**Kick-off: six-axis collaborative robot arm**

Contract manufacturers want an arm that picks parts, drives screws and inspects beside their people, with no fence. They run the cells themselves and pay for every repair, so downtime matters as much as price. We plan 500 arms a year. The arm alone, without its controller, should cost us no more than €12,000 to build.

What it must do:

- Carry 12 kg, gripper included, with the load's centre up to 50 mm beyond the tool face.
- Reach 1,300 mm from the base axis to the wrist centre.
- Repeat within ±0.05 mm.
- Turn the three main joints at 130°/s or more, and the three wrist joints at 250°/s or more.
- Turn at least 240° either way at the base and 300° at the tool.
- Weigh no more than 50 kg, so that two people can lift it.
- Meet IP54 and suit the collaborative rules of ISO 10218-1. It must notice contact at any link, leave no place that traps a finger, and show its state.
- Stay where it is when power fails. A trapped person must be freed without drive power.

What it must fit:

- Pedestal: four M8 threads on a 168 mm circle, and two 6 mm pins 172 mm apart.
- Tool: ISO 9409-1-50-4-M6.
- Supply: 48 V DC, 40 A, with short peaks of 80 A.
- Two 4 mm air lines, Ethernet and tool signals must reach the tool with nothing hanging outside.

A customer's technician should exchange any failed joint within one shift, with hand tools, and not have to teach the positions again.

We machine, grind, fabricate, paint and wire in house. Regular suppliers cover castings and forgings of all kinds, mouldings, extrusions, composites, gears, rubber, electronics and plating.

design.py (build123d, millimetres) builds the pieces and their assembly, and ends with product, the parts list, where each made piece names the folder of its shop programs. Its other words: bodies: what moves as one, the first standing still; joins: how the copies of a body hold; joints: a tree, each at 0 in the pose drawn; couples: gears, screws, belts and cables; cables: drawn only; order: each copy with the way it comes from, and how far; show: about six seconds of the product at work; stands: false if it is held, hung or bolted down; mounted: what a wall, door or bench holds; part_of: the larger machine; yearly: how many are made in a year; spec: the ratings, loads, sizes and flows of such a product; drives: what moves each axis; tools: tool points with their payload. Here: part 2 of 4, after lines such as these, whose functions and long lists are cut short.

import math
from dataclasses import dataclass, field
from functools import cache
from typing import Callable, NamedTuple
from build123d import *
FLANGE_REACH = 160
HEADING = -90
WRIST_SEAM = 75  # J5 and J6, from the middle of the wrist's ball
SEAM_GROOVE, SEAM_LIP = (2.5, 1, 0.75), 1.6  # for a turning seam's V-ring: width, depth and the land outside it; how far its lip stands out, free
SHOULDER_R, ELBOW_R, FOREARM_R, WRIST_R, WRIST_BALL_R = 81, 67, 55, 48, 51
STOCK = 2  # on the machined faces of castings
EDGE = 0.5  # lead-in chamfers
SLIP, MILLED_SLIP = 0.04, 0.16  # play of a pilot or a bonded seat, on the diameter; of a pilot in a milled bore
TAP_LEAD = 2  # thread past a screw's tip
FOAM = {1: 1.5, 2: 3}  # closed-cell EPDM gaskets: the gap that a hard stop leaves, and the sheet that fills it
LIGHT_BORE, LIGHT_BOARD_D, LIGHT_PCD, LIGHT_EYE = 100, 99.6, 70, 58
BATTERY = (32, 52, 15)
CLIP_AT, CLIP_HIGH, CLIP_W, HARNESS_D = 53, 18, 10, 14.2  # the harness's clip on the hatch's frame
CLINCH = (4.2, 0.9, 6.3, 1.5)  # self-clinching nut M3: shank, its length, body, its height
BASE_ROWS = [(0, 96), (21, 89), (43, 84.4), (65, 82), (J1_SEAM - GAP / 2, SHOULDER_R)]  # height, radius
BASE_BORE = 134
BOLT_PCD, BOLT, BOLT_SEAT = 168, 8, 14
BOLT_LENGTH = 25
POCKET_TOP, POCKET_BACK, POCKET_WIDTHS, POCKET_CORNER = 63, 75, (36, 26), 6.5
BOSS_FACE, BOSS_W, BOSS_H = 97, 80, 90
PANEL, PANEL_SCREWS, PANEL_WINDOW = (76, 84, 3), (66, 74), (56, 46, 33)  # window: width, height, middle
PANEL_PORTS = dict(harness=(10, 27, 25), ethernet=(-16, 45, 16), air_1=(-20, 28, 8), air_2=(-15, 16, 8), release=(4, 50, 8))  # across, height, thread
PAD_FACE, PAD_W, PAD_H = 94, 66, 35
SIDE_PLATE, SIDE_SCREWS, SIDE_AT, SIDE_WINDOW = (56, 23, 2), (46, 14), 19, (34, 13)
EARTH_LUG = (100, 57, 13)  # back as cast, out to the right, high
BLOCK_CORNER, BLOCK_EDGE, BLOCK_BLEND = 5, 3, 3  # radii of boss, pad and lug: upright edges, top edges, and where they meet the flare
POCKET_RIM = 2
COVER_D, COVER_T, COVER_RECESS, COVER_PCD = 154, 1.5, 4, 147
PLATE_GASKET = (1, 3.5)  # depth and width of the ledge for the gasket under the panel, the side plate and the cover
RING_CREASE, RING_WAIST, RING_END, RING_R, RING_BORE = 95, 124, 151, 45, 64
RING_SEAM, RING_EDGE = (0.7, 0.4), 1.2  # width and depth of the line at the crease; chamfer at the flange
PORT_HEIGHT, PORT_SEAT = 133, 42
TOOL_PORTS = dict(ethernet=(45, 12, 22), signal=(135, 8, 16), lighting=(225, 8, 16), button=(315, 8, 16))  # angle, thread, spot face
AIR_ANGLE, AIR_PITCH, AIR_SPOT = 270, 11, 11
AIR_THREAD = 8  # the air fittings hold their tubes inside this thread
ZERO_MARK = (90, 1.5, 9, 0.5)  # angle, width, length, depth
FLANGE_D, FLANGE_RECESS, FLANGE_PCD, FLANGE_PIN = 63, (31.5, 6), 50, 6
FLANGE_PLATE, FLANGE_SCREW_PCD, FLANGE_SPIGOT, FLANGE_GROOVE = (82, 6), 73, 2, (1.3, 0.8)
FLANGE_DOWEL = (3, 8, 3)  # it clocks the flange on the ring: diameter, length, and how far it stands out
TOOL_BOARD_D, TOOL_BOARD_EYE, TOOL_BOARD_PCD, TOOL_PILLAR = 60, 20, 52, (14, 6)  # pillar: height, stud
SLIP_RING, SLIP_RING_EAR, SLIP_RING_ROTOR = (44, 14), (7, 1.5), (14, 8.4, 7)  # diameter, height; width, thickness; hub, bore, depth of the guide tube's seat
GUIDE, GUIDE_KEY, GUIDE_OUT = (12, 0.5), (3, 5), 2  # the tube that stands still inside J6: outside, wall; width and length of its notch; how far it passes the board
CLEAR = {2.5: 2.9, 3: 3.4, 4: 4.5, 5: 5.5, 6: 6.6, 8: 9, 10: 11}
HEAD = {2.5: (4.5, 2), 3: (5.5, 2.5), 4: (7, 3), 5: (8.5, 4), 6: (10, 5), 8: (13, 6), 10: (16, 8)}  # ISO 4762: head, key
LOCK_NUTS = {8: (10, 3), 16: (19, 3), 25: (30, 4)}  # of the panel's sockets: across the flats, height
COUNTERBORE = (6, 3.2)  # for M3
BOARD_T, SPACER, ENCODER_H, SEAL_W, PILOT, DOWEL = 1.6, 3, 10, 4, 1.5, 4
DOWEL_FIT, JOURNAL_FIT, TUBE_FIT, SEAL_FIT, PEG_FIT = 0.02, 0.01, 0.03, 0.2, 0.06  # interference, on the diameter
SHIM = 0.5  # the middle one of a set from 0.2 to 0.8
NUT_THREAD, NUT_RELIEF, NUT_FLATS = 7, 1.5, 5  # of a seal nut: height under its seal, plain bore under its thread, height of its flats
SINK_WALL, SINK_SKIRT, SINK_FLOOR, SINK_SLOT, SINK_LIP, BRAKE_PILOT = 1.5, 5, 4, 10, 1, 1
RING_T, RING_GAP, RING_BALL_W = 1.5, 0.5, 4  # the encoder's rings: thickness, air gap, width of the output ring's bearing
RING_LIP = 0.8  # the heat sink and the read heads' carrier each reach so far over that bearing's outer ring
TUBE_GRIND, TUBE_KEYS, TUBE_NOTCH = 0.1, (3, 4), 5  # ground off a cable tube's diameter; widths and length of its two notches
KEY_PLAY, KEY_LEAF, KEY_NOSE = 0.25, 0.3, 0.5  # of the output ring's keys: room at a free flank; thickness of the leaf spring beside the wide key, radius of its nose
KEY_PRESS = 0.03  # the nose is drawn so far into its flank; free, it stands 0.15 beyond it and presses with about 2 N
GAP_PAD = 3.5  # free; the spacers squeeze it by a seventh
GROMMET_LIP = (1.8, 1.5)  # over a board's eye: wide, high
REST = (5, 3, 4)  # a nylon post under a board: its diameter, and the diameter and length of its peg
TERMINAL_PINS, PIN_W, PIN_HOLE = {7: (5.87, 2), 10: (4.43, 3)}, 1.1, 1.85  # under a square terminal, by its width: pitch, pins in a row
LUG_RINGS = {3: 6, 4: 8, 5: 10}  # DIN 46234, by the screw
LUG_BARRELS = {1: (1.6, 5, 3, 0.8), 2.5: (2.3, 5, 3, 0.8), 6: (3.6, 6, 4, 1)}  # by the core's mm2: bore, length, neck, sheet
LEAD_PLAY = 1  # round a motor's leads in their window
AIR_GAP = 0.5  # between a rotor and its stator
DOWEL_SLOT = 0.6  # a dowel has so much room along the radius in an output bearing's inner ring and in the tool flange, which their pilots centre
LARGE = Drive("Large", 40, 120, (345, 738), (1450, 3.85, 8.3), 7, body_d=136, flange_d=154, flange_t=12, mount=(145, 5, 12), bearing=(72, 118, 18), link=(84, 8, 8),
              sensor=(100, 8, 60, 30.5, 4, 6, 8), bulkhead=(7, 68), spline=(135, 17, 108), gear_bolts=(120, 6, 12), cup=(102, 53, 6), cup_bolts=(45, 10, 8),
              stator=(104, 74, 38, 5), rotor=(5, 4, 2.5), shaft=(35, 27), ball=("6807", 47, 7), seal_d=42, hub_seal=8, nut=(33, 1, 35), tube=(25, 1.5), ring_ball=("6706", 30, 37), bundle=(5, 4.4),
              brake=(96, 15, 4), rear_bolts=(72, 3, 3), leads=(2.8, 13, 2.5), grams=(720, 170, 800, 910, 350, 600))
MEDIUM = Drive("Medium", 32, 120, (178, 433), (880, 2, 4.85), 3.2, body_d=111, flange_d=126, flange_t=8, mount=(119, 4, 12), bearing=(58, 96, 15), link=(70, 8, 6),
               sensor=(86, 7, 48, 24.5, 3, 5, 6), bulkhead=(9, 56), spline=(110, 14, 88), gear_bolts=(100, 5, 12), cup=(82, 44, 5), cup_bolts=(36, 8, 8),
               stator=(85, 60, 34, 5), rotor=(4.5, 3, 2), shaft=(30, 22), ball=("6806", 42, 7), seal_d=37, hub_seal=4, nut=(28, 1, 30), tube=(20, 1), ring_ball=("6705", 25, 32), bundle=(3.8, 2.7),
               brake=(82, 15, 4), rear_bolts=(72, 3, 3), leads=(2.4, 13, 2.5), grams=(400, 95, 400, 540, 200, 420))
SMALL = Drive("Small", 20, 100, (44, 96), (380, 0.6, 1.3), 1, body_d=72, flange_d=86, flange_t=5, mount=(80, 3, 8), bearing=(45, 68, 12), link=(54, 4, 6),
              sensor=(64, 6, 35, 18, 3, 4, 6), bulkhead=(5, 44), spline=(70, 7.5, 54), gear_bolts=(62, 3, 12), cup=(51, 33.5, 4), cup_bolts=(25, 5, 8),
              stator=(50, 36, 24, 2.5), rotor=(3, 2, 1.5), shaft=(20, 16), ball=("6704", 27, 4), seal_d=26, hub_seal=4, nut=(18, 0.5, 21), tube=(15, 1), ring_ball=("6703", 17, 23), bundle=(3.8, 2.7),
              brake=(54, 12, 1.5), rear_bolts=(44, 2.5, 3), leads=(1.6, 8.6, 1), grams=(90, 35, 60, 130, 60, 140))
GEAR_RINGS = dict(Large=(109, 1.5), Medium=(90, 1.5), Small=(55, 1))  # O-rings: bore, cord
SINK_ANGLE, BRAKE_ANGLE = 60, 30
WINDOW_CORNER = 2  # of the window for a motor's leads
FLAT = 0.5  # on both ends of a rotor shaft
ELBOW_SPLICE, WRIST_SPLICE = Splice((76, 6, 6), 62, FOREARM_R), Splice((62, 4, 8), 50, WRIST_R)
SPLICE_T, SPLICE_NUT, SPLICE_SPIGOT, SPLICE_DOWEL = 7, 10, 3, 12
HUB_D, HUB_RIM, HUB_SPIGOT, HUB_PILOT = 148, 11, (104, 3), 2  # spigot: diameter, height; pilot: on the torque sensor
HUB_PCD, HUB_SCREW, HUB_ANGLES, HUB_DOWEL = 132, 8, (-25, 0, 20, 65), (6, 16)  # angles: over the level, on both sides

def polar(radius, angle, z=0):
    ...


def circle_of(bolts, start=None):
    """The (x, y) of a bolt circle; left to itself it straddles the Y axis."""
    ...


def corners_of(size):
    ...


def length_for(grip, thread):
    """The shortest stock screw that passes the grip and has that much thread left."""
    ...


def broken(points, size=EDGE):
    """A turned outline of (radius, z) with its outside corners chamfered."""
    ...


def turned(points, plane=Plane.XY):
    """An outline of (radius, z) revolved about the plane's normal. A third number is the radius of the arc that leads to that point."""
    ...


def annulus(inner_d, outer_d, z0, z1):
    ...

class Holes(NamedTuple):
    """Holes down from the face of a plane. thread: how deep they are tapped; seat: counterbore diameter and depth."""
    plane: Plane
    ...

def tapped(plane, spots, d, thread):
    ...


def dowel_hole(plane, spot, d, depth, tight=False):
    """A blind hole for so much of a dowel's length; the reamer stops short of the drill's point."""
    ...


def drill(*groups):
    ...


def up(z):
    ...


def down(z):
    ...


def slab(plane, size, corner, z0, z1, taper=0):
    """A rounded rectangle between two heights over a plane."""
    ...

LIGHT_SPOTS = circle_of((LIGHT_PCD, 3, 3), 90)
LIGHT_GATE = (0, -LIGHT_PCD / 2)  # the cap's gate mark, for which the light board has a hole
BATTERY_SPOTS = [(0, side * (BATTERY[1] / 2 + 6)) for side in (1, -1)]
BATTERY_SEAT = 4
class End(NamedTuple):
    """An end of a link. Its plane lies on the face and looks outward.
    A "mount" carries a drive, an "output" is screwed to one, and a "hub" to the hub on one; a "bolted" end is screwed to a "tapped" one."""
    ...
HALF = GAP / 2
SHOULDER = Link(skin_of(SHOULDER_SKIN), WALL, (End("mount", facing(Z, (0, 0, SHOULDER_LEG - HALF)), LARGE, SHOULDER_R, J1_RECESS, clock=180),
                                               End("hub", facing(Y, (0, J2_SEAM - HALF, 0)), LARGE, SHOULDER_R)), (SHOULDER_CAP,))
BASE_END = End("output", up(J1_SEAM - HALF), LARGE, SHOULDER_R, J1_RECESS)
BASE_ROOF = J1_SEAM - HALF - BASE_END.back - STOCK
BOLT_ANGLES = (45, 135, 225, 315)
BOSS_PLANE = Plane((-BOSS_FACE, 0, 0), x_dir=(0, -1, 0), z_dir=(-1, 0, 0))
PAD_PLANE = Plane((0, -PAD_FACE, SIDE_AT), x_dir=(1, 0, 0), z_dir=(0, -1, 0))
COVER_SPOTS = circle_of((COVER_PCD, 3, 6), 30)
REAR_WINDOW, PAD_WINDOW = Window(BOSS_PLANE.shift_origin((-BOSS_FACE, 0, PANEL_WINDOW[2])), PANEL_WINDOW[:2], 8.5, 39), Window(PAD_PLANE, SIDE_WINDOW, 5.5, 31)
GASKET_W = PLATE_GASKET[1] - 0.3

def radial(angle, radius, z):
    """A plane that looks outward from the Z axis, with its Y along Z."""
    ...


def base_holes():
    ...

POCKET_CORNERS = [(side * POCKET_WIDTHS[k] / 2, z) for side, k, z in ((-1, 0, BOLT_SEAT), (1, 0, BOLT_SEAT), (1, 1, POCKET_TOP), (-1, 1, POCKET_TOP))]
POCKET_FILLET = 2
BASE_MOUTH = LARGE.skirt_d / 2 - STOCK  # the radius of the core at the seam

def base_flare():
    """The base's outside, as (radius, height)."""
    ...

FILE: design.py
@cache
def base_casting():
    """The base as cast, between its foot and its seam."""
    top, bore, eye, lean = BASE_ROWS[-1][0], BASE_BORE / 2, LARGE.bulkhead[1] / 2 - STOCK, math.tan(math.radians(1.2))
    floor, flare = top - BASE_END.seat + STOCK, base_flare()
    with BuildPart(mode=Mode.PRIVATE) as part:
        with BuildSketch(Plane.XZ):
            with BuildLine():
                add(flare)
                inside = FilletPolyline((BASE_MOUTH, top), (BASE_MOUTH - 0.8, floor + 2), (eye, floor + 2), (eye + 0.4, BASE_ROOF), (bore - 1.6, BASE_ROOF), (bore, 0), radius=3)
                Line(flare @ 1, inside @ 0)
                Line(flare @ 0, inside @ 1)
            make_face()
        revolve(axis=Axis.Z)
        for (x0, x1), (y0, y1), high in (((-EARTH_LUG[0], -bore + 12), (-EARTH_LUG[1], -BOSS_W / 2 + 12), EARTH_LUG[2]), ((-PAD_W / 2, PAD_W / 2), (-PAD_FACE - STOCK, -bore + 8), PAD_H),
                                         ((-BOSS_FACE - BOSS_H * lean - STOCK, -bore + 12), (-BOSS_W / 2 - 1, BOSS_W / 2 + 1), BOSS_H)):
            block = slab(Plane(((x0 + x1) / 2, (y0 + y1) / 2, 0)), (x1 - x0, y1 - y0), BLOCK_CORNER, 0, high, taper=1.2)
            add(block.fillet(BLOCK_EDGE, block.faces().sort_by(Axis.Z)[-1].edges()) - Solid.make_cylinder(BASE_MOUTH + 1.25, top + 10, up(-5)))
            fillet([edge for edge in part.edges(Select.NEW) if edge.center().Z > 0.01], BLOCK_BLEND)
    return part.part


def bolt_pocket(angle):
    with BuildPart(mode=Mode.PRIVATE) as pocket:
        with BuildSketch(radial(angle, POCKET_BACK, 0)):
            fillet(Polygon(*POCKET_CORNERS, align=None).vertices(), POCKET_CORNER)
        extrude(amount=21)
        fillet(pocket.faces().sort_by(Axis((0, 0, 0), polar(1, angle)))[0].edges(), POCKET_FILLET)
    return pocket.part


@cache
def make_base():
    with BuildPart() as part:
        add(base_casting())
        add(BASE_END.cut(), mode=Mode.SUBTRACT)
        ledge, wide = COVER_RECESS + PLATE_GASKET[0], BASE_BORE / 2 + PLATE_GASKET[1]
        add(turned([(0, -1), (COVER_D / 2 + 0.5, -1), (COVER_D / 2 + 0.5, COVER_RECESS), (wide, COVER_RECESS), (wide, ledge), (0, ledge)]), mode=Mode.SUBTRACT)
        for angle in BOLT_ANGLES:
            add(bolt_pocket(angle), mode=Mode.SUBTRACT)
            fillet(part.edges(Select.NEW), POCKET_RIM)
        add(slab(BOSS_PLANE.shift_origin((-BOSS_FACE, 0, BOSS_H / 2)), (BOSS_W + 50, BOSS_H + 10), 1, 0, 10), mode=Mode.SUBTRACT)
        add(slab(PAD_PLANE, (PAD_W + 20, PAD_H + 20), 1, 0, 10), mode=Mode.SUBTRACT)
        for window in (REAR_WINDOW, PAD_WINDOW):
            add(slab(window.plane, *window.grown(0), -window.depth, 1), mode=Mode.SUBTRACT)
            add(slab(window.plane, *window.grown(PLATE_GASKET[1]), -PLATE_GASKET[0], 1), mode=Mode.SUBTRACT)
        drill(*BASE_END.holes, *base_holes().values())
    return part.part


def plate(size, corner, spots):
    with BuildPart(mode=Mode.PRIVATE) as part:
        with BuildSketch():
            RectangleRounded(size[0], size[1], corner)
            with Locations(*spots):
                Circle(CLEAR[3] / 2, mode=Mode.SUBTRACT)
        extrude(amount=size[2])
    return part.part


PLATE_CORNER = 3


def panel_holes():
    return [Holes(up(PANEL[2]), [(x, z - BOSS_H / 2)], d + 0.3, PANEL[2] + 0.2) for x, z, d in PANEL_PORTS.values()]


@cache
def make_panel():
    with BuildPart() as part:
        add(plate(PANEL, PLATE_CORNER, corners_of(PANEL_SCREWS)))
        drill(*panel_holes())
    return part.part


@cache
def make_side_plate():
    with BuildPart() as part:
        add(plate(SIDE_PLATE, PLATE_CORNER, corners_of(SIDE_SCREWS)))
    return part.part


@cache
def make_bottom_cover():
    with BuildPart() as part:
        with BuildSketch():
            Circle(COVER_D / 2)
            with Locations(*COVER_SPOTS):
                Circle(CLEAR[3] / 2, mode=Mode.SUBTRACT)
        extrude(amount=COVER_T)
    return part.part


@cache
def make_plate_gasket(name):
    window = {"panel": REAR_WINDOW, "side": PAD_WINDOW}[name]
    with BuildPart() as part:
        with BuildSketch():
            for (size, corner), mode in ((window.grown(GASKET_W), Mode.ADD), (window.grown(0), Mode.SUBTRACT)):
                RectangleRounded(*size, corner, mode=mode)
        extrude(amount=FOAM[PLATE_GASKET[0]])
    return part.part


@cache
def make_cover_gasket():
    with BuildPart() as part:
        with BuildSketch():
            Circle(BASE_BORE / 2 + GASKET_W)
            Circle(BASE_BORE / 2, mode=Mode.SUBTRACT)
        extrude(amount=FOAM[PLATE_GASKET[0]])
    return part.part


# ================================================================ tool ring
RING_END_PLANE = End("output", down(WRIST_SEAM + HALF), SMALL, WRIST_R)
RING_FLOOR = WRIST_SEAM + HALF + RING_END_PLANE.back
FLANGE_BACK = RING_END - FLANGE_PLATE[1]
FLANGE_SPOTS, FLANGE_DOWEL_AT = circle_of((FLANGE_SCREW_PCD, 3, 8)), (-FLANGE_SCREW_PCD / 2, 0)
FLANGE_SLOT = (FLANGE_DOWEL[0] + DOWEL_FIT, FLANGE_DOWEL[2] + 1)  # width and depth of the dowel's radial slot
TOOL_BOARD_SPOTS = circle_of((TOOL_BOARD_PCD, 2.5, 3), 90)
SLIP_RING_FOOT = RING_FLOOR - PILOT  # its housing centres in the ring's eye
TOOL_BOARD_FACE = RING_FLOOR + SLIP_RING_EAR[1] + TOOL_PILLAR[0] + BOARD_T
AIR_SPOTS = [(side * AIR_PITCH / 2, 0) for side in (1, -1)]


def tool_ring_outline():
    top, seat, sag = WRIST_SEAM + HALF, WRIST_SEAM + HALF + RING_END_PLANE.seat, WRIST_R - RING_R
    waist = round(((RING_WAIST - RING_CREASE) ** 2 + sag ** 2) / (2 * sag))
    groove, floor = RING_BORE / 2 + FLANGE_GROOVE[0], FLANGE_BACK - FLANGE_GROOVE[1]
    return broken([(SMALL.skirt_d / 2, top), (WRIST_R, top), (WRIST_R, RING_CREASE), (RING_R, RING_WAIST, waist), (RING_R, RING_END - RING_EDGE), (RING_R - RING_EDGE, RING_END), (FLANGE_PLATE[0] / 2, RING_END),
                   (FLANGE_PLATE[0] / 2, FLANGE_BACK), (groove, FLANGE_BACK), (groove, floor), (RING_BORE / 2, floor), (RING_BORE / 2, RING_FLOOR), (SMALL.bulkhead[1] / 2, RING_FLOOR),
                   (SMALL.bulkhead[1] / 2, seat), (SMALL.sensor[0] / 2, seat), (SMALL.sensor[0] / 2, seat - 2), (SMALL.skirt_d / 2, seat - 2)])


def tool_ring_holes():
    deep = PORT_SEAT - RING_BORE / 2 + 2
    return dict(output=RING_END_PLANE.holes, flange=[tapped(up(FLANGE_BACK), FLANGE_SPOTS, 3, 8), Holes(up(RING_FLOOR), TOOL_BOARD_SPOTS, 2.5, 5.5, 5.5)],
                dowel=[dowel_hole(up(FLANGE_BACK), FLANGE_DOWEL_AT, FLANGE_DOWEL[0], FLANGE_DOWEL[1] - FLANGE_DOWEL[2], tight=True)],
                air=[Holes(radial(AIR_ANGLE, PORT_SEAT, PORT_HEIGHT), AIR_SPOTS, AIR_THREAD, deep, deep, fine=True)],
                **{name: [Holes(radial(angle, PORT_SEAT, PORT_HEIGHT), [(0, 0)], d, deep, deep, fine=True)] for name, (angle, d, _) in TOOL_PORTS.items()})


@cache
def make_tool_ring():
    with BuildPart() as part:
        add(turned(tool_ring_outline()))
        add(turned(annulus(2 * (WRIST_R - RING_SEAM[1]), 2 * WRIST_R + 2, RING_CREASE - RING_SEAM[0], RING_CREASE)), mode=Mode.SUBTRACT)
        for angle, _, spot in TOOL_PORTS.values():
            with BuildSketch(radial(angle, PORT_SEAT, PORT_HEIGHT)):
                Circle(spot / 2)
            extrude(amount=6, mode=Mode.SUBTRACT)
        with BuildSketch(radial(AIR_ANGLE, PORT_SEAT, PORT_HEIGHT)):
            SlotCenterToCenter(AIR_PITCH, AIR_SPOT)
        extrude(amount=6, mode=Mode.SUBTRACT)
        angle, width, length, depth = ZERO_MARK
        with BuildSketch(radial(angle, WRIST_R - depth, WRIST_SEAM + HALF)):
            SlotCenterToCenter(2 * length, width, rotation=90)
        extrude(amount=2, mode=Mode.SUBTRACT)
        drill(*(holes for group in tool_ring_holes().values() for holes in group))
    return part.part


def tool_flange_outline():
    rim, recess = (FLANGE_PLATE[0] - SLIP) / 2, FLANGE_REACH - FLANGE_RECESS[1]
    spigot, foot = RING_BORE / 2 - 0.1, FLANGE_BACK - FLANGE_SPIGOT
    return broken([(0, foot), (spigot, foot), (spigot, FLANGE_BACK), (rim, FLANGE_BACK), (rim, RING_END), (FLANGE_D / 2, RING_END), (FLANGE_D / 2, FLANGE_REACH),
                   (FLANGE_RECESS[0] / 2, FLANGE_REACH), (FLANGE_RECESS[0] / 2, recess), (0, recess)])


def tool_flange_holes():
    return [Holes(up(RING_END), FLANGE_SPOTS, CLEAR[3], FLANGE_PLATE[1] + 0.2, seat=COUNTERBORE), tapped(up(FLANGE_REACH), circle_of((FLANGE_PCD, 6, 4)), 6, 9),
            Holes(up(FLANGE_REACH), [(-FLANGE_PCD / 2, 0)], FLANGE_PIN, 8, blind=True, reamed=True)]


@cache
def make_tool_flange():
    with BuildPart() as part:
        add(turned(tool_flange_outline()))
        with BuildSketch(down(FLANGE_BACK)):
            with Locations(FLANGE_DOWEL_AT):
                SlotCenterToCenter(DOWEL_SLOT, FLANGE_SLOT[0])
        extrude(amount=-FLANGE_SLOT[1], mode=Mode.SUBTRACT)
        drill(*tool_flange_holes())
    return part.part


# ================================================================ drives: the pieces that the maker makes
def gear_screw(s):
    return length_for(s.motor_flange + s.spline_top - s.web_end, 1.5 * s.gear_bolts[1])


def retaining_spots(s):
    return [(0, side * s.mount[0] / 2) for side in (1, -1)]


def gear_housing_outline(s):
    bore, pilot, spigot = s.spline[2] / 2, (s.body_d - MILLED_SLIP) / 2, (s.bearing[1] + 1 - SLIP) / 2
    return broken([(bore, s.spline_top), (pilot, s.spline_top), (pilot, 0), (s.flange_d / 2, 0), (s.flange_d / 2, s.flange_t), (spigot, s.flange_t), (spigot, s.flange_t + PILOT), (bore, s.flange_t + PILOT)])


def gear_housing_holes(s):
    thread, through = gear_screw(s) - s.motor_flange - s.spline_top + s.web_end + TAP_LEAD, s.flange_t + 0.2
    return [Holes(down(0), circle_of(s.mount), CLEAR[s.mount[1]], through), Holes(down(0), retaining_spots(s), s.mount[1], through, through),
            tapped(down(s.spline_top), circle_of(s.gear_bolts), s.gear_bolts[1], thread), Holes(down(0), [(s.mount[0] / 2, 0)], s.mount_dowel - DOWEL_FIT, through, reamed=True)]


def bearing_plate_outline(s):
    top, spigot, pilot, seat = s.gear_end + PILOT, (s.spline[2] - SLIP) / 2, (s.stator[0] - SLIP) / 2, s.plate_end + s.ball[2]
    return broken([(s.ball[1] / 2, s.plate_end), (pilot, s.plate_end), (pilot, s.web_end), (s.spline[0] / 2, s.web_end), (s.spline[0] / 2, s.gear_end), (spigot, s.gear_end), (spigot, top),
                   (s.seal_d / 2, top), (s.seal_d / 2, top - SEAL_W), (s.lip_d / 2, top - SEAL_W), (s.lip_d / 2, seat), (s.ball[1] / 2, seat)])


def bearing_plate_holes(s):
    return [Holes(down(s.web_end), circle_of(s.gear_bolts), CLEAR[s.gear_bolts[1]], s.gear_end - s.web_end + 0.2)]


def motor_housing_outline(s):
    bore, under, stack, pilot = s.stator[0] / 2, s.web_end - s.motor_flange, s.stator_end + s.stator[3], (s.brake_pilot - SLIP) / 2
    step = [(s.sink_seat / 2, s.motor_end + SINK_SKIRT + 0.5), (s.motor_d / 2, s.motor_end + SINK_SKIRT + 0.5)] * (s.sink_seat < s.motor_d)
    return broken([(s.lip_d / 2, s.motor_end - BRAKE_PILOT), (pilot, s.motor_end - BRAKE_PILOT), (pilot, s.motor_end), (s.sink_seat / 2, s.motor_end), *step, (s.motor_d / 2, under), (s.spline[0] / 2, under),
                   (s.spline[0] / 2, s.web_end), (bore, s.web_end), (bore, stack), (bore - 1, stack), (bore - 1, s.wall_top), (s.ball[1] / 2, s.wall_top), (s.ball[1] / 2, s.rear_ball), (s.lip_d / 2, s.rear_ball)])


def motor_housing_holes(s):
    wall = s.wall_top - s.motor_end + 0.2
    return [Holes(up(s.web_end), circle_of(s.gear_bolts), CLEAR[s.gear_bolts[1]], s.motor_flange + 0.2), Holes(down(s.motor_end), circle_of(s.rear_bolts, -BRAKE_ANGLE), s.rear_bolts[1], wall, wall)]


def lead_window(s):
    """The window through the rear wall and the barrel. The stator's leads point straight back, and pass it ahead of the stator. Its size, the y of its middle, and its floor."""
    near, far = s.lead_y - s.leads[0] / 2 - LEAD_PLAY, s.motor_d / 2 + 2 * WINDOW_CORNER
    return (s.lead_window, far - near), (near + far) / 2, s.stator_end + LEAD_PLAY


def rotor_shaft_outline(s):
    r, seat, bore, stack = (s.shaft[0] + JOURNAL_FIT) / 2, (s.seat_d - SLIP) / 2, s.shaft[1] / 2, s.stator_end + s.stator[3]
    body, rear = s.shaft[0] / 2 + 1, s.rear_ball + s.ball[2]
    return broken([(bore, s.shaft_end), (seat, s.shaft_end), (seat, s.motor_end - 0.5), (r, s.motor_end - 0.5), (r, rear), (body, rear), (body, stack - 1.5), (body + 1.5, stack - 1.5), (body + 1.5, stack),
                   (body, stack), (body, s.front_ball), (r, s.front_ball), (r, s.wave_end), (seat, s.wave_end), (seat, s.seat_top), (s.nut[0] / 2, s.seat_top),
                   (s.nut[0] / 2, s.shaft_top - s.nut[1]), (s.nut[0] / 2 - 0.7 * s.nut[1], s.shaft_top), (bore, s.shaft_top)], 0.3)


def shaft_flats(s):
    """How far the flats lie from the axis, and the stretches that have them."""
    return s.seat_d / 2 - FLAT, ((s.wave_end, s.seat_top), (s.shaft_end, s.motor_end - 0.5))


def nut_thread(s, male):
    """The thread between rotor shaft and seal nut. The shaft's runs out under the nut's plain bore."""
    return {"male": male, "d": s.nut[0], "pitch": s.nut[1], "from": [0, 0, s.spline_top + NUT_RELIEF], "to": [0, 0, s.shaft_top if male else s.spline_top + NUT_THREAD]}


def seal_nut_outline(s, bore=None):
    r, thread, plain, low, floor = s.nut_flats / 2 + 1.5, (bore or s.nut[0]) / 2, s.nut[0] / 2 + 0.2, s.spline_top, s.spline_top + NUT_THREAD
    return broken([(plain, low), (r, low), (r, s.nut_top), (s.nut[2] / 2, s.nut_top), (s.nut[2] / 2, floor), (plain, floor), (thread, floor - plain + thread),
                   (thread, low + NUT_RELIEF), (plain, low + NUT_RELIEF)])


def heat_sink_outline(s):
    seat, bore, room, top = (s.ring_ball[2] - JOURNAL_FIT) / 2, (s.sink_seat + MILLED_SLIP) / 2, (s.encoder_d + SLIP) / 2, s.motor_end + SINK_SKIRT
    lip = s.ring_ball[2] / 2 - RING_LIP
    return broken([(lip, s.encoder_end), (s.sink_d / 2, s.encoder_end), (s.sink_d / 2, top), (bore, top), (bore, s.brake_end), (room, s.brake_end), (room, s.sink_floor), (seat, s.sink_floor),
                   (seat, s.ring_seat), (lip, s.ring_seat)], 0.3)


def heat_sink_holes(s):
    d, through, face = s.rear_bolts[1], ENCODER_H + 0.2, down(s.encoder_end)
    spots, rests = ([(-x, -y) for x, y in places] for places in (board_of(s).spots, board_of(s).rests))
    return [Holes(face, circle_of(s.rear_bolts, -SINK_ANGLE), CLEAR[d], through, seat=sunk(d)), Holes(face, spots, d, through, through)] + [Holes(face, rests, REST[1], REST[2] + 1, blind=True)] * bool(rests)

def heat_sink_slots(s):
    """For the leads of encoder, brake and motor: angle, the radius that the slot opens to, its floor and its width."""
    angle = lambda name: 180 - board_of(s).bearing(name)
    return [(angle("encoder"), s.encoder_d / 2, s.sink_floor + 0.5, SINK_SLOT), (angle("brake"), s.sink_seat / 2, s.brake_end + 0.5, SINK_SLOT), (90, s.lead_y, s.motor_end - LEAD_PLAY, s.lead_window)]


def torque_sensor_outline(s):
    rim, spigot, hub, pilot, seat, eye = (s.sensor[0] - MILLED_SLIP) / 2, (s.bearing[0] - SLIP) / 2, s.sensor[2] / 2, (s.boss_bore - SLIP) / 2, (s.tube_d - TUBE_FIT) / 2, s.eye_d / 2
    return broken([(seat, s.cup_top - 2), (pilot, s.cup_top - 2), (pilot, s.cup_top), (hub, s.cup_top), (hub, s.bearing_top - 2), (spigot, s.bearing_top - 2), (spigot, s.bearing_top), (rim, s.bearing_top),
                   (rim, s.nose), (eye, s.nose), (eye, s.eye_end), (seat, s.eye_end)])


def sensor_spots(s):
    """Two screws between those of the link keep the sensor on its bearing."""
    return circle_of((s.link[0], 3, 2), 90 + 360 / s.link[2] * (s.link[2] // 4))


def torque_sensor_holes(s):
    rim, hub = s.sensor[1] + 0.2, s.nose - s.cup_top + 0.2
    return [Holes(up(s.nose), circle_of(s.link), CLEAR[s.link[1]], rim), Holes(up(s.nose), [(0, s.link[0] / 2)], DOWEL - DOWEL_FIT, rim, reamed=True), Holes(up(s.nose), circle_of(s.cup_bolts), s.cup_bolts[1], hub, hub),
            Holes(up(s.nose), sensor_spots(s), CLEAR[3], rim, seat=COUNTERBORE)]


def sensor_slots(s):
    """The arcs between the spokes that twist under torque: radius, width, and each slot's first and last angle."""
    _, _, _, inner, width, spoke, count = s.sensor
    radius = inner + width / 2
    half = 180 / count - math.degrees(math.asin((spoke + width) / 2 / radius))
    return radius, width, [(90 + 360 * k / count - half, 90 + 360 * k / count + half) for k in range(count)]


def cable_tube_outline(s):
    return broken(annulus(s.tube[0] - 2 * s.tube[1], s.tube_d, s.tube_end, s.tube_top), 0.3)


GUIDE_END, GUIDE_TOP = SMALL.board_face - GUIDE_OUT, SLIP_RING_FOOT + SLIP_RING_ROTOR[2] - WRIST_SEAM + HALF


def guide_tube_outline():
    return broken(annulus(GUIDE[0] - 2 * GUIDE[1], GUIDE[0], GUIDE_END, GUIDE_TOP))


HUB_END = SHOULDER.ends[1]
HUB_FACE = LARGE.nose + HUB_RIM - HUB_PILOT
HUB_TOP = HUB_FACE + HUB_SPIGOT[1]


def hub_outline():
    eye, pilot, spigot, back = LARGE.bulkhead[1] / 2, LARGE.sensor[0] / 2, (HUB_SPIGOT[0] - MILLED_SLIP) / 2, LARGE.nose - HUB_PILOT
    return broken([(eye, LARGE.nose), (pilot, LARGE.nose), (pilot, back), (HUB_D / 2, back), (HUB_D / 2, HUB_FACE), (spigot, HUB_FACE), (spigot, HUB_TOP), (eye, HUB_TOP)])


def hub_holes():
    web, rim = HUB_TOP - LARGE.nose + 0.2, HUB_RIM + 0.2
    return [Holes(up(HUB_TOP), circle_of(LARGE.link), CLEAR[LARGE.link[1]], web), Holes(up(HUB_TOP), [(0, LARGE.link[0] / 2)], DOWEL + DOWEL_FIT, web, reamed=True),
            Holes(up(HUB_FACE), HUB_END.bolts[2], HUB_SCREW, rim, rim), Holes(up(HUB_FACE), [HUB_END.dowel], HUB_DOWEL[0] - DOWEL_FIT, rim, reamed=True)]


@cache
def make_gear_housing(s):
    with BuildPart() as part:
        add(turned(gear_housing_outline(s)))
        drill(*gear_housing_holes(s))
    return part.part


@cache
def make_bearing_plate(s):
    with BuildPart() as part:
        add(turned(bearing_plate_outline(s)))
        drill(*bearing_plate_holes(s))
    return part.part


@cache
def make_motor_housing(s):
    size, middle, floor = lead_window(s)
    with BuildPart() as part:
        add(turned(motor_housing_outline(s)))
        with BuildSketch(up(floor)):
            with Locations((0, middle)):
                RectangleRounded(*size, WINDOW_CORNER)
        extrude(amount=s.motor_end - floor, mode=Mode.SUBTRACT)
        drill(*motor_housing_holes(s))
    return part.part


@cache
def make_rotor_shaft(s):
    flat, stretches = shaft_flats(s)
    with BuildPart() as part:
        add(turned(rotor_shaft_outline(s)))
        for z0, z1 in stretches:
            with BuildSketch(up(z0)):
                with Locations((flat + 1, 0)):
                    Rectangle(2, s.seat_d)
            extrude(amount=z1 - z0, mode=Mode.SUBTRACT)
    return part.part


@cache
def make_seal_nut(s):
    """It clamps the wave generator on the rotor shaft, and its seal shuts the grease off from the shaft's bore."""
    with BuildPart() as part:
        add(turned(seal_nut_outline(s)))
        with BuildSketch(up(s.nut_top)):
            with GridLocations(s.nut_flats + 2, 0, 2, 1):
                Rectangle(2, s.nut_flats)
        extrude(amount=-NUT_FLATS, mode=Mode.SUBTRACT)
    return part.part


@cache
def make_heat_sink(s):
    """It leads the board's heat past the brake into the motor housing, on which it centres the read heads and the output ring's bearing."""
    with BuildPart() as part:
        add(turned(heat_sink_outline(s)))
        for angle, inner, floor, width in heat_sink_slots(s):
            with BuildSketch(up(floor)):
                with PolarLocations(inner - 2, 1, angle):
                    Rectangle(s.sink_d / 2, width, align=(Align.MIN, Align.CENTER))
            extrude(amount=s.brake[1] + ENCODER_H + SINK_SKIRT, mode=Mode.SUBTRACT)
        drill(*heat_sink_holes(s))
    return part.part


@cache
def make_torque_sensor(s):
    radius, width, arcs = sensor_slots(s)
    with BuildPart() as part:
        add(turned(torque_sensor_outline(s)))
        with BuildSketch(up(s.nose)):
            for first, last in arcs:
                SlotArc(Edge.make_circle(radius, start_angle=first, end_angle=last), width)
        extrude(amount=s.bearing_top - 2 - s.nose, mode=Mode.SUBTRACT)
        drill(*torque_sensor_holes(s))
    return part.part


@cache
def make_cable_tube(s):
    """Steel, hardened and ground for the seal's lip. Two unlike notches turn the output encoder ring, which goes on one way only."""
    with BuildPart() as part:
        add(turned(cable_tube_outline(s)))
        with BuildSketch(up(s.tube_end)):
            for width, side in zip(TUBE_KEYS, (Align.MIN, Align.MAX)):
                Rectangle(s.tube[0], width, align=(side, Align.CENTER))
        extrude(amount=TUBE_NOTCH, mode=Mode.SUBTRACT)
    return part.part


@cache
def make_guide_tube():
    """It holds the slip ring's rotor still, and carries its leads through J6 untwisted."""
    with BuildPart() as part:
        add(turned(guide_tube_outline()))
        with BuildSketch(up(GUIDE_END)):
            Rectangle(GUIDE[0], GUIDE_KEY[0], align=(Align.MIN, Align.CENTER))
        extrude(amount=GUIDE_KEY[1], mode=Mode.SUBTRACT)
    return part.part


@cache
def make_hub():
    with BuildPart() as part:
        add(turned(hub_outline()))
        drill(*hub_holes())
    return part.part


class Terminal(NamedTuple):
    """A tinned brass post for ring lugs, soldered to a board. A square one stands on pins, a round one on a spigot."""
    at: Vector  # the middle of its top, over the board's face
    thread: float
    across: float
    hole: float = 0  # in the board, under it
    spigot: bool = False

    name = property(lambda t: f"Terminal M{t.thread}x{t.at.Z:g}")
    threads = property(lambda t: Holes(up(t.at.Z), [(0, 0)], t.thread, *[min(t.at.Z + (BOARD_T - 0.2) * t.spigot, 2.5 * t.thread)] * 2))
    place = property(lambda t: Pos(t.at.X, t.at.Y) * Rot(0, 0, 0 if t.hole else math.degrees(math.atan2(t.at.Y, t.at.X))))

    @property
    def pins(self):
        pitch, count = TERMINAL_PINS[self.across]
        return GridLocations(pitch, pitch, count, count)


@dataclass(frozen=True, eq=False)
class Board:
    """A round circuit board with a hole for the cables. Its ports are the mouths of its sockets, over its face."""
    d: float
    eye: float
    spots: list
    screw: float
    ports: dict
    terminals: dict = field(default_factory=dict)
    pegs: tuple = ()  # other holes: x, y, diameter
    pad: tuple = ()  # the gap pad under the bridge: width, depth, and the y of its middle
    rests: tuple = ()  # where posts take the push on its terminals
    flat: float = 0  # of its eye, which keeps the grommet from turning

    def bearing(self, name):
        return math.degrees(math.atan2(self.ports[name].Y, self.ports[name].X))


def both_ways(port):
    """The link cable runs through a board: one socket serves the cable tube, the one opposite the link."""
    return dict(link=port, far_link=Vector(-port.X, port.Y, port.Z))


def phase_row(s, y, high, *post):
    return {phase: Terminal(Vector(x, y, high), *post) for x, phase in zip(s.lead_xs, "uvw")}


def rear_spots(s, *angles):
    return [tuple(polar(s.rear_bolts[0] / 2, angle))[:2] for angle in angles]


UPRIGHT, LYING = 4.2, 1.5  # how high the mouths of the signal sockets are
BUS_POST = 15  # the joint board's terminals hold the bare lugs clear of the capacitors' cans and vents
# The bus passes from lug to lug on one pair of terminals. Plus takes the smaller screw, so its lug won't go on minus.
JOINT_BOARD = Board(MEDIUM.sink_d, 20, rear_spots(LARGE, 48, 132, 270), LARGE.rear_bolts[1],
                    dict(**both_ways(polar(28, 170, UPRIGHT)), gauge=polar(19, 165, UPRIGHT), spare=polar(37, 0, 3), encoder=polar(41, 152, LYING), brake=polar(41, 28, LYING)),
                    dict(plus=Terminal(polar(36, 243, BUS_POST), 4, 7), minus=Terminal(polar(36, 297, BUS_POST), 5, 10), branch=Terminal(polar(36, 199, BUS_POST), 3, 7), **phase_row(LARGE, 32.5, 5, 4, 7, 4.3)),
                    pad=(40, 10.5, 22), rests=((37.5, 7), (-37.5, 7), (-30, -24)))
WRIST_BOARD = Board(SMALL.sink_d, 16, rear_spots(SMALL, 30, 150, 270), SMALL.rear_bolts[1],
                    dict(**both_ways(polar(24, 210, UPRIGHT)), gauge=polar(14.5, 172, UPRIGHT), encoder=polar(27.5, 174, LYING), brake=polar(27.5, 6, LYING)),
                    dict(plus=Terminal(polar(23.5, 245, 8), 3, 6, 4.4, True), minus=Terminal(polar(23.5, 295, 8), 4, 8.2, 5.4, True), **phase_row(SMALL, 22, 3, 3, 6, 4.4, True)),
                    pad=(26, 7, 14.5), flat=0.6)
TOOL_BOARD = Board(TOOL_BOARD_D, TOOL_BOARD_EYE, TOOL_BOARD_SPOTS, 2.5,
                   dict(link=polar(24, 187, UPRIGHT), signal=polar(17, 145, UPRIGHT), lighting=polar(20, 241, UPRIGHT), button=polar(22, 305, 3)))
LIGHT_BOARD = Board(LIGHT_BOARD_D, 16, LIGHT_SPOTS, 3, dict(lamps=polar(10, 0, LYING)), pegs=((*LIGHT_GATE, 5),))


def board_of(s):
    return WRIST_BOARD if s is SMALL else JOINT_BOARD


@cache
def make_board(board):
    with BuildPart() as part:
        with BuildSketch():
            Circle(board.d / 2)
            with BuildSketch(mode=Mode.SUBTRACT):
                Circle(board.eye / 2)
                if board.flat:
                    split(bisect_by=Plane.XZ.offset(board.eye / 2 - board.flat), keep=Keep.BOTTOM)
            with Locations(*board.spots):
                Circle(board.screw / 2 + 0.1, mode=Mode.SUBTRACT)
            for x, y, d in (*board.pegs, *((t.at.X, t.at.Y, t.hole) for t in board.terminals.values() if t.hole)):
                with Locations((x, y)):
                    Circle(d / 2, mode=Mode.SUBTRACT)
            for t in (t for t in board.terminals.values() if not t.spigot):
                with Locations(t.place), t.pins:
                    Circle(PIN_HOLE / 2, mode=Mode.SUBTRACT)
        extrude(amount=BOARD_T)
    return part.part


# ================================================================ bought units and standard parts
def revolved(points, *holes, flat=0):
    """A round bought part; with a flat, its bore is a D that far from the axis."""
    with BuildPart() as part:
        add(turned(points))
        if flat:
            bore = min(p[0] for p in points)
            z0, z1 = (f(p[1] for p in points if p[0] == bore) for f in (min, max))
            with BuildSketch(up(z0)):
                Circle(bore + 0.2)
                split(bisect_by=Plane.YZ.offset(flat + SLIP / 2))
            extrude(amount=z1 - z0)
        drill(*holes)
    return part.part


def ring_threads(s):
    deep = s.bearing[2] - PILOT - 1
    return Holes(up(s.bearing_top), circle_of(s.link), s.link[1], deep + 0.2, deep), Holes(up(s.bearing_top), sensor_spots(s), 3, deep + 0.2, deep)


def dowel_depth(s):
    """How far the output's dowel reaches into the bearing's inner ring."""
    return 2 * (s.bearing[2] // 5)


@cache
def make_inner_race(s):
    # The crossed rollers are drawn as one band round the inner ring
    bore, r, low, mid, roller = s.bearing[0] / 2, s.bearing[1] / 2 - 0.5, s.flange_t + PILOT + 1, s.bearing_top - 0.42 * s.bearing[2], s.bearing[2] / 5
    with BuildPart() as part:
        add(turned(broken([(bore, low), (r, low), (r, mid - roller), (r + roller, mid), (r, mid + roller), (r, s.bearing_top), (bore, s.bearing_top)])))
        with BuildSketch(up(s.bearing_top)):
            with Locations((0, s.link[0] / 2)):
                SlotCenterToCenter(DOWEL_SLOT, DOWEL + DOWEL_FIT, rotation=90)
        extrude(amount=-dowel_depth(s), mode=Mode.SUBTRACT)
        drill(*ring_threads(s))
    return part.part


@cache
def make_outer_race(s):
    r, mid, roller = s.bearing[1] / 2 + 0.5, s.bearing_top - 0.42 * s.bearing[2], s.bearing[2] / 5 - 0.95
    return revolved(broken([(r, s.flange_t), (s.flange_d / 2, s.flange_t), (s.flange_d / 2, s.bearing_top), (r, s.bearing_top), (r, mid + roller), (r + roller, mid), (r, mid - roller)]),
                    Holes(up(s.bearing_top), circle_of(s.mount) + retaining_spots(s), CLEAR[s.mount[1]], s.bearing[2] + 0.2))


def gear_ring_groove(s):
    """The middle radius, half width and depth of the O-ring grooves in a rigid spline."""
    bore, cord = GEAR_RINGS[s.name]
    return (bore + cord) / 2, 0.66 * cord, 0.8 * cord


@cache
def make_rigid_spline(s):
    (r, half, deep), bore, pilot, low, top = gear_ring_groove(s), s.cup[0] / 2 + 0.1, s.spline[2] / 2, s.gear_end, s.spline_top
    return revolved(broken([(bore, low + PILOT), (pilot, low + PILOT), (pilot, low), (r - half, low), (r - half, low + deep), (r + half, low + deep), (r + half, low), (s.spline[0] / 2, low), (s.spline[0] / 2, top),
                            (r + half, top), (r + half, top - deep), (r - half, top - deep), (r - half, top), (pilot - SLIP / 2, top), (pilot - SLIP / 2, top + 3), (bore, top + 3)], 0.1),
                    Holes(up(top), circle_of(s.gear_bolts), CLEAR[s.gear_bolts[1]], s.spline[1] + 0.2))


@cache
def make_flexspline(s):
    r, boss, bore, back, mouth = s.cup[0] / 2, s.sensor[2] / 2, s.boss_bore / 2, s.flange_t, s.wave_end - 0.5
    return revolved([(bore, back), (boss, back), (boss + 1, back + 0.4), (r - 2, back + 0.4), (r - 0.6, back - 1), (r - 0.6, mouth), (r, mouth), (r, back - 0.8), (r - 1.8, back + 1), (boss, back + 1), (boss, s.cup_top), (bore, s.cup_top)],
                    Holes(up(s.cup_top), circle_of(s.cup_bolts), CLEAR[s.cup_bolts[1]], s.cup[2] + 1.2))


@cache
def make_wave_generator(s):
    # The oval hub in its thin ball bearing is drawn round, and the splines without their teeth
    r, bore, low, top, race = s.cup[0] / 2 - 0.7, s.seat_d / 2, s.wave_end, s.spline_top, s.cup[0] / 25
    return revolved([(bore, low), (r - 3 * race, low), (r - 3 * race, low + 1), (r - race, low + 1), (r - race, low), (r - 0.3, low), (r, low + 0.3), (r, top - 0.3), (r - 0.3, top), (r - race, top), (r - race, top - 1),
                     (r - 3 * race, top - 1), (r - 3 * race, top), (bore, top)], flat=shaft_flats(s)[0])


@cache
def make_stator(s):
    r, bore, top, low, turns = (s.stator[0] - SLIP) / 2, s.stator[1] / 2, s.stator_top, s.stator_end, s.stator[3]
    return revolved(broken([(bore + 1, low), (r - 1.5, low), (r - 1.5, low + turns), (r, low + turns), (r, top - turns), (r - 1.5, top - turns), (r - 1.5, top), (bore + 1, top), (bore + 1, top - turns),
                            (bore, top - turns), (bore, low + turns), (bore + 1, low + turns)]))


@cache
def make_rotor(s):
    """A rim of magnets on their back iron, which a web carries on the hub."""
    bore, r, low, top = (s.shaft[0] + 2 + SLIP) / 2, s.stator[1] / 2 - AIR_GAP, s.stator_end + s.stator[3], s.stator_top - s.stator[3]
    rim, hub, under, over = r - s.rotor[0], bore + s.rotor[2], (low + top - s.rotor[1]) / 2, (low + top + s.rotor[1]) / 2
    return revolved(broken([(bore, low), (hub, low), (hub, under), (rim, under), (rim, low), (r, low), (r, top), (rim, top), (rim, over), (hub, over), (hub, top), (bore, top)], 0.3))


@cache
def make_ball_ring(s, outer, encoder=False):
    # The balls of a rotor's or an encoder's bearing are drawn as one band round its inner ring
    bore, rim, width = (s.ring_ball[1] / 2, s.ring_ball[2] / 2, RING_BALL_W) if encoder else (s.shaft[0] / 2, s.ball[1] / 2, s.ball[2])
    a, b, c = (bore + (rim - bore) * k for k in (0.32, 0.66, 0.8))
    if outer:
        return revolved(broken([(b, 0), (rim, 0), (rim, width), (b, width), (b, 0.76 * width), (c + 0.02, 0.76 * width), (c + 0.02, 0.24 * width), (b, 0.24 * width)], 0.3))
    return revolved(broken([(bore, 0), (a, 0), (a, 0.25 * width), (c, 0.25 * width), (c, 0.75 * width), (a, 0.75 * width), (a, width), (bore, width)], 0.3))


def lip_seal(shaft, seat, back, width):
    """A radial seal from its closed side; a negative width turns its lip down."""
    bore, rim, at = shaft / 2, (seat + SEAL_FIT) / 2, lambda z: back + math.copysign(z, width)
    return revolved([(bore + 0.4, back), (rim - 0.4, back), (rim, at(0.4)), (rim, back + width), (rim - 1, back + width), (rim - 1, at(1)), (bore + 1.2, at(1)), (bore + 0.9, at(abs(width) - 0.4)), (bore - 0.1, at(abs(width) - 1))])


@cache
def make_shaft_seal(s):
    return lip_seal(s.shaft[0], s.seal_d, s.gear_end + PILOT - SEAL_W, SEAL_W)


@cache
def make_hub_seal(s):
    """It keeps the gear's grease from the sensor's slots, and lets the hub twist."""
    return lip_seal(s.sensor[2], s.bearing[0], s.bearing_top - 2.5, -s.hub_seal)


@cache
def make_tube_seal(s):
    return lip_seal(s.tube_d, s.nut[2], s.spline_top + NUT_THREAD, SEAL_W)


@cache
def make_shim(s):
    """It is chosen for each drive, so that the two bearings hold the rotor both ways with no play."""
    top = s.plate_end + s.ball[2]
    return revolved(annulus(s.lip_d, s.ball[1] - 0.2, top - SHIM, top))


def sunk(d):
    return HEAD[d][0] + 0.5, d + 0.5


def brake_threads(s):
    return Holes(down(s.brake_end), circle_of(s.rear_bolts, -SINK_ANGLE), s.rear_bolts[1], 7, 7)


@cache
def make_brake(s):
    """Magnet, springs, armature and counter plate, round the room for the disc."""
    bore, r, room, top, low, d = s.brake_hub + 0.5, s.brake[0] / 2, s.rear_bolts[0] / 2 - 4.5, s.motor_end, s.brake_end, s.rear_bolts[1]
    pilot, floor = s.brake_pilot / 2, top - BRAKE_PILOT - 0.1
    return revolved(broken([(bore, low), (r, low), (r, top), (pilot, top), (pilot, floor), (bore, floor), (bore, top - 2), (room, top - 2), (room, top - 4.5), (bore, top - 4.5)]), brake_threads(s),
                    Holes(down(low), circle_of(s.rear_bolts, -BRAKE_ANGLE), CLEAR[d], s.brake[1] + 0.2, seat=sunk(d)))


@cache
def make_brake_disc(s):
    # The hub is bonded on the shaft's flat. The disc floats on its splines; the two are drawn as one
    bore, hub, nose, r, top, low = s.seat_d / 2, s.brake_hub, s.shaft[0] / 2 + 1, s.rear_bolts[0] / 2 - 5, s.motor_end, s.brake_end + 2
    return revolved([(bore, low), (hub, low), (hub, top - 4.4), (r, top - 4.4), (r, top - 2.1), (nose, top - 2.1), (nose, top - 0.5), (bore, top - 0.5)], flat=shaft_flats(s)[0])


@cache
def make_encoder(s):
    """The read heads: two for each ring, one for each of the board's processors. Their carrier's lip keeps the output ring's bearing in its seat when the heat sink is warm."""
    bore, r, top, under = s.ring_ball[2] / 2 + 0.3, s.encoder_d / 2, s.fast_ring - RING_GAP, s.slow_ring - RING_GAP
    lip, race = s.ring_ball[2] / 2 - RING_LIP, s.ring_seat + RING_BALL_W
    return revolved(broken([(bore, s.sink_floor), (r, s.sink_floor), (r, top), (r - 3, top), (r - 3, under), (lip, under), (lip, race), (bore, race)]))


@cache
def make_motor_ring(s):
    """It is bonded on the shaft's flat against a gauge on the brake's back, which sets its gap."""
    bore, hub, r, face, top = s.seat_d / 2, s.shaft[0] / 2 + 1, s.rear_bolts[0] / 2 - 4.5, s.fast_ring + RING_T, s.brake_end + 2 - RING_GAP
    return revolved([(bore, s.fast_ring), (r, s.fast_ring), (r, face), (hub, face), (hub, top), (bore, top)], flat=shaft_flats(s)[0])


@cache
def make_output_ring(s):
    """Its own bearing in the heat sink holds it to the read heads. The tube only turns it, and its hub rounds the tube's mouth.
    A leaf spring holds the wide key on one flank of its notch, with no backlash; the narrow key has room on both sides."""
    bore, hub, r, mouth = (s.tube_d + SLIP) / 2, (s.ring_ball[1] + JOURNAL_FIT) / 2, s.encoder_d / 2 - 3 - RING_GAP, s.tube[0] / 2 - s.tube[1]
    end, shoulder, top, (narrow, wide) = s.encoder_end, s.ring_seat + RING_BALL_W + SHIM, s.slow_ring + RING_T, TUBE_KEYS
    with BuildPart() as part:
        add(turned([(mouth, end), (mouth + 1, end - 1, -1), (hub - 0.3, end - 1), (hub, end - 0.7), (hub, shoulder), (hub + 1, shoulder), (hub + 1, s.slow_ring), (r, s.slow_ring), (r, top),
                    (bore + 0.3, top), (bore, top - 0.3), (bore, end)]))
        with BuildSketch(up(end)):
            Rectangle(bore + 0.3, narrow - 2 * KEY_PLAY, align=(Align.MIN, Align.CENTER))
            with Locations((0, -wide / 2)):
                Rectangle(bore + 0.3, wide - KEY_PLAY - 2 * KEY_NOSE, align=(Align.MAX, Align.MIN))
            Circle(mouth + 0.1, mode=Mode.SUBTRACT)
        extrude(amount=TUBE_NOTCH)
        chamfer(part.edges().filter_by(Axis.X).filter_by_position(Axis.Z, end + TUBE_NOTCH - 0.1, end + TUBE_NOTCH + 0.1), 0.25)
        with BuildSketch(Plane.YZ.offset(-mouth)):  # the leaf is riveted in the hub; the two are drawn as one
            with Locations((wide / 2 - KEY_PLAY, end)):
                Rectangle(KEY_LEAF, TUBE_NOTCH - KEY_NOSE, align=(Align.MAX, Align.MIN))
            with Locations((wide / 2 + KEY_PRESS - KEY_NOSE, end + TUBE_NOTCH - KEY_NOSE)):
                Circle(KEY_NOSE)
        extrude(amount=KEY_LEAF - s.tube[1] + 0.1)
    return part.part


@cache
def make_ring_shim(s):
    """It is chosen for each drive, to set the output ring's gap over its read heads."""
    top = s.ring_seat + RING_BALL_W
    return revolved(annulus(s.ring_ball[1] + 0.1, s.ring_ball[1] + 2, top, top + SHIM))


@cache
def make_gap_pad(board):
    """Drawn free; it lies on the heat sink, and the board squeezes it."""
    with BuildPart() as part:
        with BuildSketch():
            with Locations((0, board.pad[2])):
                Rectangle(*board.pad[:2])
        extrude(amount=GAP_PAD)
    return part.part


@cache
def make_rest():
    r, peg = REST[0] / 2, (REST[1] + PEG_FIT) / 2
    return revolved([(0, -REST[2]), (peg - EDGE, -REST[2]), (peg, EDGE - REST[2]), (peg, 0), (r, 0), (r, SPACER), (0, SPACER)])


@cache
def make_board_grommet(s, guide=False):
    """It grips the cables in a board's eye, so that their twist and pull stop short of the plugs. J6's grips the guide tube instead, with a key in its notch."""
    board, (wide, high) = board_of(s), GROMMET_LIP
    bore, r = (GUIDE[0] - SEAL_FIT if guide else s.bundle_d) / 2, board.eye / 2
    with BuildPart() as part:
        add(turned([(bore, 0), (bore + 0.8, -high), (r + wide, -high), (r + wide, 0), (r, 0), (r, BOARD_T), (r + wide, BOARD_T), (r + wide, BOARD_T + high), (bore + 0.8, BOARD_T + high), (bore, BOARD_T)]))
        if board.flat:
            with Locations((0, board.flat - r, 0)):
                Box(board.eye, 2 * board.flat, BOARD_T, align=(Align.CENTER, Align.MAX, Align.MIN), mode=Mode.SUBTRACT)
        if guide:
            with Locations((GUIDE[1] - GUIDE[0] / 2, 0, 0)):
                Box(2 * GUIDE[1], GUIDE_KEY[0], BOARD_T, align=(Align.MAX, Align.CENTER, Align.MIN))
    return part.part


@cache
def make_slip_ring(rotor):
    # Its rings, brushes and bearing are drawn as one disc on the rotor's hub
    (outside, high), (hub, bore, deep), low = SLIP_RING, SLIP_RING_ROTOR, SLIP_RING_FOOT
    r, hub, disc, middle, top = (outside - MILLED_SLIP) / 2, hub / 2, outside / 2 - 2, low + high / 2, low + high
    if rotor:
        seat = (GUIDE[0] + SLIP) / 2
        return revolved([(seat, low), (hub, low), (hub, middle - 1), (disc, middle - 1), (disc, middle + 1), (hub, middle + 1), (hub, top), (bore / 2 + 1, top), (bore / 2, top - 1, -1), (bore / 2, low + deep), (seat, low + deep)])
    with BuildPart() as part:
        add(turned(broken([(hub + 0.05, low), (r, low), (r, top), (hub + 0.05, top), (hub + 0.05, middle + 1.05), (disc + 0.5, middle + 1.05), (disc + 0.5, middle - 1.05), (hub + 0.05, middle - 1.05)], 0.3)))
        with BuildSketch(up(RING_FLOOR)):
            with PolarLocations(TOOL_BOARD_PCD / 2 - 2, len(TOOL_BOARD_SPOTS), 90):
                SlotCenterToCenter(4, SLIP_RING_EAR[0])
            Circle(r - 1, mode=Mode.SUBTRACT)
            with Locations(*TOOL_BOARD_SPOTS):
                Circle(CLEAR[TOOL_BOARD.screw] / 2, mode=Mode.SUBTRACT)
        extrude(amount=SLIP_RING_EAR[1])
    return part.part


def make_terminal(t):
    with BuildPart() as part:
        with BuildSketch():
            Circle(t.across / 2) if t.spigot else Rectangle(t.across, t.across)
        extrude(amount=t.at.Z)
        if t.spigot:
            Cylinder(t.hole / 2 - 0.1, BOARD_T - 0.2, align=(Align.CENTER, Align.CENTER, Align.MAX))
        else:
            with BuildSketch():
                with t.pins:
                    Rectangle(PIN_W, PIN_W)
            extrude(amount=-BOARD_T - 0.9)
        drill(t.threads)
    return part.part


class Lug(NamedTuple):
    """A crimped ring lug to DIN 46234, with its barrel along X, or bent down so far from its screw."""
    thread: float
    area: float
    bent: float = 0

    name = property(lambda lug: f"{'Bent ring' if lug.bent else 'Ring'} lug M{lug.thread}x{lug.area}")
    sheet = property(lambda lug: LUG_BARRELS[lug.area][3])

    @property
    def barrel(self):
        """A plane on the barrel's mouth, which looks along the lead."""
        bore, length, neck, sheet = LUG_BARRELS[self.area]
        return Plane((self.bent, 0, sheet - length), z_dir=(0, 0, -1)) if self.bent else Plane((LUG_RINGS[self.thread] / 2 + neck + length, 0, bore / 2 + sheet + 0.1), z_dir=(1, 0, 0))


@cache
def make_lug(lug):
    bore, length, _, sheet = LUG_BARRELS[lug.area]
    with BuildPart() as part:
        with BuildSketch():
            Circle(LUG_RINGS[lug.thread] / 2)
            Rectangle(lug.bent - bore / 2 - 0.1 if lug.bent else lug.barrel.origin.X - length + 1, bore + sheet, align=(Align.MIN, Align.CENTER))
            Circle(lug.thread / 2 + 0.15, mode=Mode.SUBTRACT)
        extrude(amount=sheet)
        add(turned(annulus(bore, bore + 2 * sheet, -length, 0), lug.barrel))
    return part.part


@cache
def make_cable_bush(s):
    """It lines the torque sensor's eye, where the harness leaves the tube. Its collar is caught over the tube's end."""
    bore, r, collar, top = s.tube[0] / 2 - s.tube[1], (s.eye_d - SLIP) / 2, s.tube_d / 2 - 0.1, s.nose + 1
    return revolved([(bore, s.tube_top), (collar, s.tube_top), (collar, s.eye_end), (r, s.eye_end), (r, top), (bore, top - 1, -1.4)])


@cache
def make_gauges(s):
    return revolved(annulus(2 * s.sensor[3] - 3, s.bulkhead[1] - 1.5, s.nose, s.nose + 0.8))


@cache
def make_seam_seal(s, radius):
    """A V-ring, bonded in one link's groove. Its thin lip, drawn free, leans outward and bends against the next link with about 0.015 N a mm."""
    (width, depth, land), foot, root, tip = SEAM_GROOVE, 0.4, 0.7, 0.3
    bore, rim, edge = radius - land - width + 0.05, radius - land - 0.05, radius - 1.6
    return revolved([(bore, -depth), (rim, -depth), (rim, foot - depth), (bore + root, foot - depth), (edge + 0.8 * tip, SEAM_LIP - 0.6 * tip), (edge, SEAM_LIP), (bore, foot - depth)])


@cache
def make_o_ring(bore, cord):
    with BuildPart() as part:
        Torus((bore + cord) / 2, cord / 2)
    return part.part


@cache
def make_dowel(d, length):
    return revolved(broken([(0, 0), (d / 2, 0), (d / 2, length), (0, length)], 0.1 * d))


def shank(d, length):
    return [(0, -length), (0.38 * d, -length), (d / 2, 0.12 * d - length), (d / 2, 0)]


@cache
def make_screw(d, length, kind="ISO4762"):
    (head, key), high = HEAD[d], d if kind == "ISO4762" else 0.55 * d
    crown = [(head / 2, 0), (head / 2, 0.9 * d), (head / 2 - 0.09 * d, d)] if kind == "ISO4762" else [(0.95 * d, 0), (0.95 * d, 0.08 * d), (0.42 * d, high, -1.1 * d)]
    with BuildPart() as part:
        add(turned(shank(d, length) + crown + [(0, high)]))
        with BuildSketch(up(high)):
            RegularPolygon((key if kind == "ISO4762" else key - 0.5) / 2, 6, major_radius=False)
        extrude(amount=-0.55 * high, mode=Mode.SUBTRACT)
    return part.part


@cache
def make_lock_nut(d):
    with BuildPart() as part:
        with BuildSketch():
            RegularPolygon(LOCK_NUTS[d][0] / 2, 6, major_radius=False)
            Circle(d / 2, mode=Mode.SUBTRACT)
        extrude(amount=LOCK_NUTS[d][1])
    return part.part


@cache
def make_clinch_nut():
    neck, deep, body, high = CLINCH
    return revolved([(1.5, -deep), (neck / 2, -deep), (neck / 2, 0), (body / 2, 0), (body / 2, high), (1.5, high)])


@cache
def make_sleeve(bore, outside, high):
    return revolved(annulus(bore, outside, 0, high))


@cache
def make_grommet():
    """It grips the harness in the elbow's eye."""
    bore, r, deep = SMALL.bundle_d / 2, ELBOW_SPLICE.eye / 2 + 0.2, SPLICE_T - SPLICE_SPIGOT - 0.2
    return revolved([(bore, -deep), (bore + 3, -deep), (bore + 4, -0.5), (r - 4, -0.5), (r - 3, -deep), (r - 0.6, -deep), (r, 0.6 - deep), (r, 0), (r + 0.7, 0), (r + 0.7, 1.5), (bore + 3, 1.5), (bore + 2, 4), (bore, 4)])


def clip_thread():
    return Holes(down(0), [(0, 0)], 3, 8.5, 8.5)


@cache
def make_harness_clip():
    with BuildPart() as part:
        with BuildSketch(Plane.XZ):
            Rectangle(CLIP_W, CLIP_HIGH, align=(Align.CENTER, Align.MIN))
            with Locations((0, CLIP_HIGH)):
                Circle(HARNESS_D / 2 + 2)
                Circle(HARNESS_D / 2, mode=Mode.SUBTRACT)
        extrude(amount=CLIP_W / 2, both=True)
        drill(clip_thread())
    return part.part


@cache
def make_tapping_screw(length):
    with BuildPart() as part:
        add(turned([(0, -length), (0.3, -length), (1.45, 2.3 - length), (1.45, 0), (2.75, 0), (2.75, 1.4), (1.8, 2.4), (0, 2.4)]))
        with BuildSketch(up(2.4)):
            Rectangle(2.8, 0.7)
            Rectangle(0.7, 2.8)
        extrude(amount=-1.3, mode=Mode.SUBTRACT)
    return part.part


@cache
def make_pillar(d, high, stud):
    with BuildPart() as part:
        with BuildSketch():
            RegularPolygon(d / 2 + 1, 6, major_radius=False)
        extrude(amount=high)
        add(turned(shank(d, stud) + [(0, 0)]))
        add(Solid.make_cylinder(d / 2, min(high - 0.4, 6), down(high)), mode=Mode.SUBTRACT)
    return part.part


@cache
def make_socket(thread, length, collar, across, nut, nose, high, bore, passage=0, barb=0):
    """A socket, button or air fitting: a thread toward -Z, a round collar, a hexagon, a nose, and the mouth that takes the plug. Air passes through, to a barb or a second mouth."""
    with BuildPart() as part:
        if across:
            with BuildSketch():
                RegularPolygon(across / 2, 6, major_radius=False, rotation=30)
            extrude(amount=nut)
        if collar:
            add(turned(broken([(0, 0), (collar / 2, 0), (collar / 2, 1 if across else nut), (0, 1 if across else nut)])))
        add(turned(broken([(0, -length), (thread / 2, -length), (thread / 2, 0), (nose / 2, 0.1), (nose / 2, high), (0, high)], 0.3)))
        if bore:
            add(Solid.make_cylinder(bore / 2, high + 3, down(high)), mode=Mode.SUBTRACT)
        if barb:
            add(turned([(0, -length), (1.4, -length), (1.4, 2.5 - length - barb), (1.7, 2.5 - length - barb), (1.2, -length - barb), (0, -length - barb)]))
        elif passage:
            add(Solid.make_cylinder(bore / 2, 6, up(-length)), mode=Mode.SUBTRACT)
        if passage:
            add(Solid.make_cylinder(passage / 2, length + barb, down(0)), mode=Mode.SUBTRACT)
    return part.part


# thread, its length, collar, hexagon, their height, nose, its height, mouth, air passage, barb
SOCKETS = {"Harness socket": (25, 14, 0, 28, 1.5, 26, 2, 21), "Panel Ethernet socket": (16, 12, 0, 19, 1.5, 17, 2, 12), "Panel air union": (8, 12, 0, 10, 1.5, 8.6, 2, 4, 2.5),
           "Brake release socket": (8, 12, 0, 10, 1.5, 8.6, 2, 5),
           "Tool Ethernet socket": (12, 11, 21, 17, 3, 12.4, 12, 9), "Tool socket": (8, 11, 15, 11, 3, 7.6, 6.5, 5), "Teach button": (8, 11, 14, 0, 2.5, 7, 6, 0),
           "Tool air fitting": (AIR_THREAD, 10, 9.5, 0, 2.5, 7.4, 4, 4, 1.8, 5)}


@cache
def make_battery():
    with BuildPart() as part:
        add(slab(Plane.XY, BATTERY[:2], 4, BATTERY_SEAT - BATTERY[2], BATTERY_SEAT))
        with BuildSketch(up(BATTERY_SEAT)):
            SlotCenterToCenter(2 * BATTERY_SPOTS[0][1], 10, rotation=90)
            with Locations(*BATTERY_SPOTS):
                Circle(CLEAR[3] / 2, mode=Mode.SUBTRACT)
        extrude(amount=-1.5)
    return part.part


# ================================================================ where the links stand
PEDESTAL = BOLT_LENGTH - BOLT_SEAT  # the foot bolts screw so far into the cell's pedestal, whose face is at this height
BASE_AT = Pos(0, 0, PEDESTAL) * Rot(0, 0, HEADING)
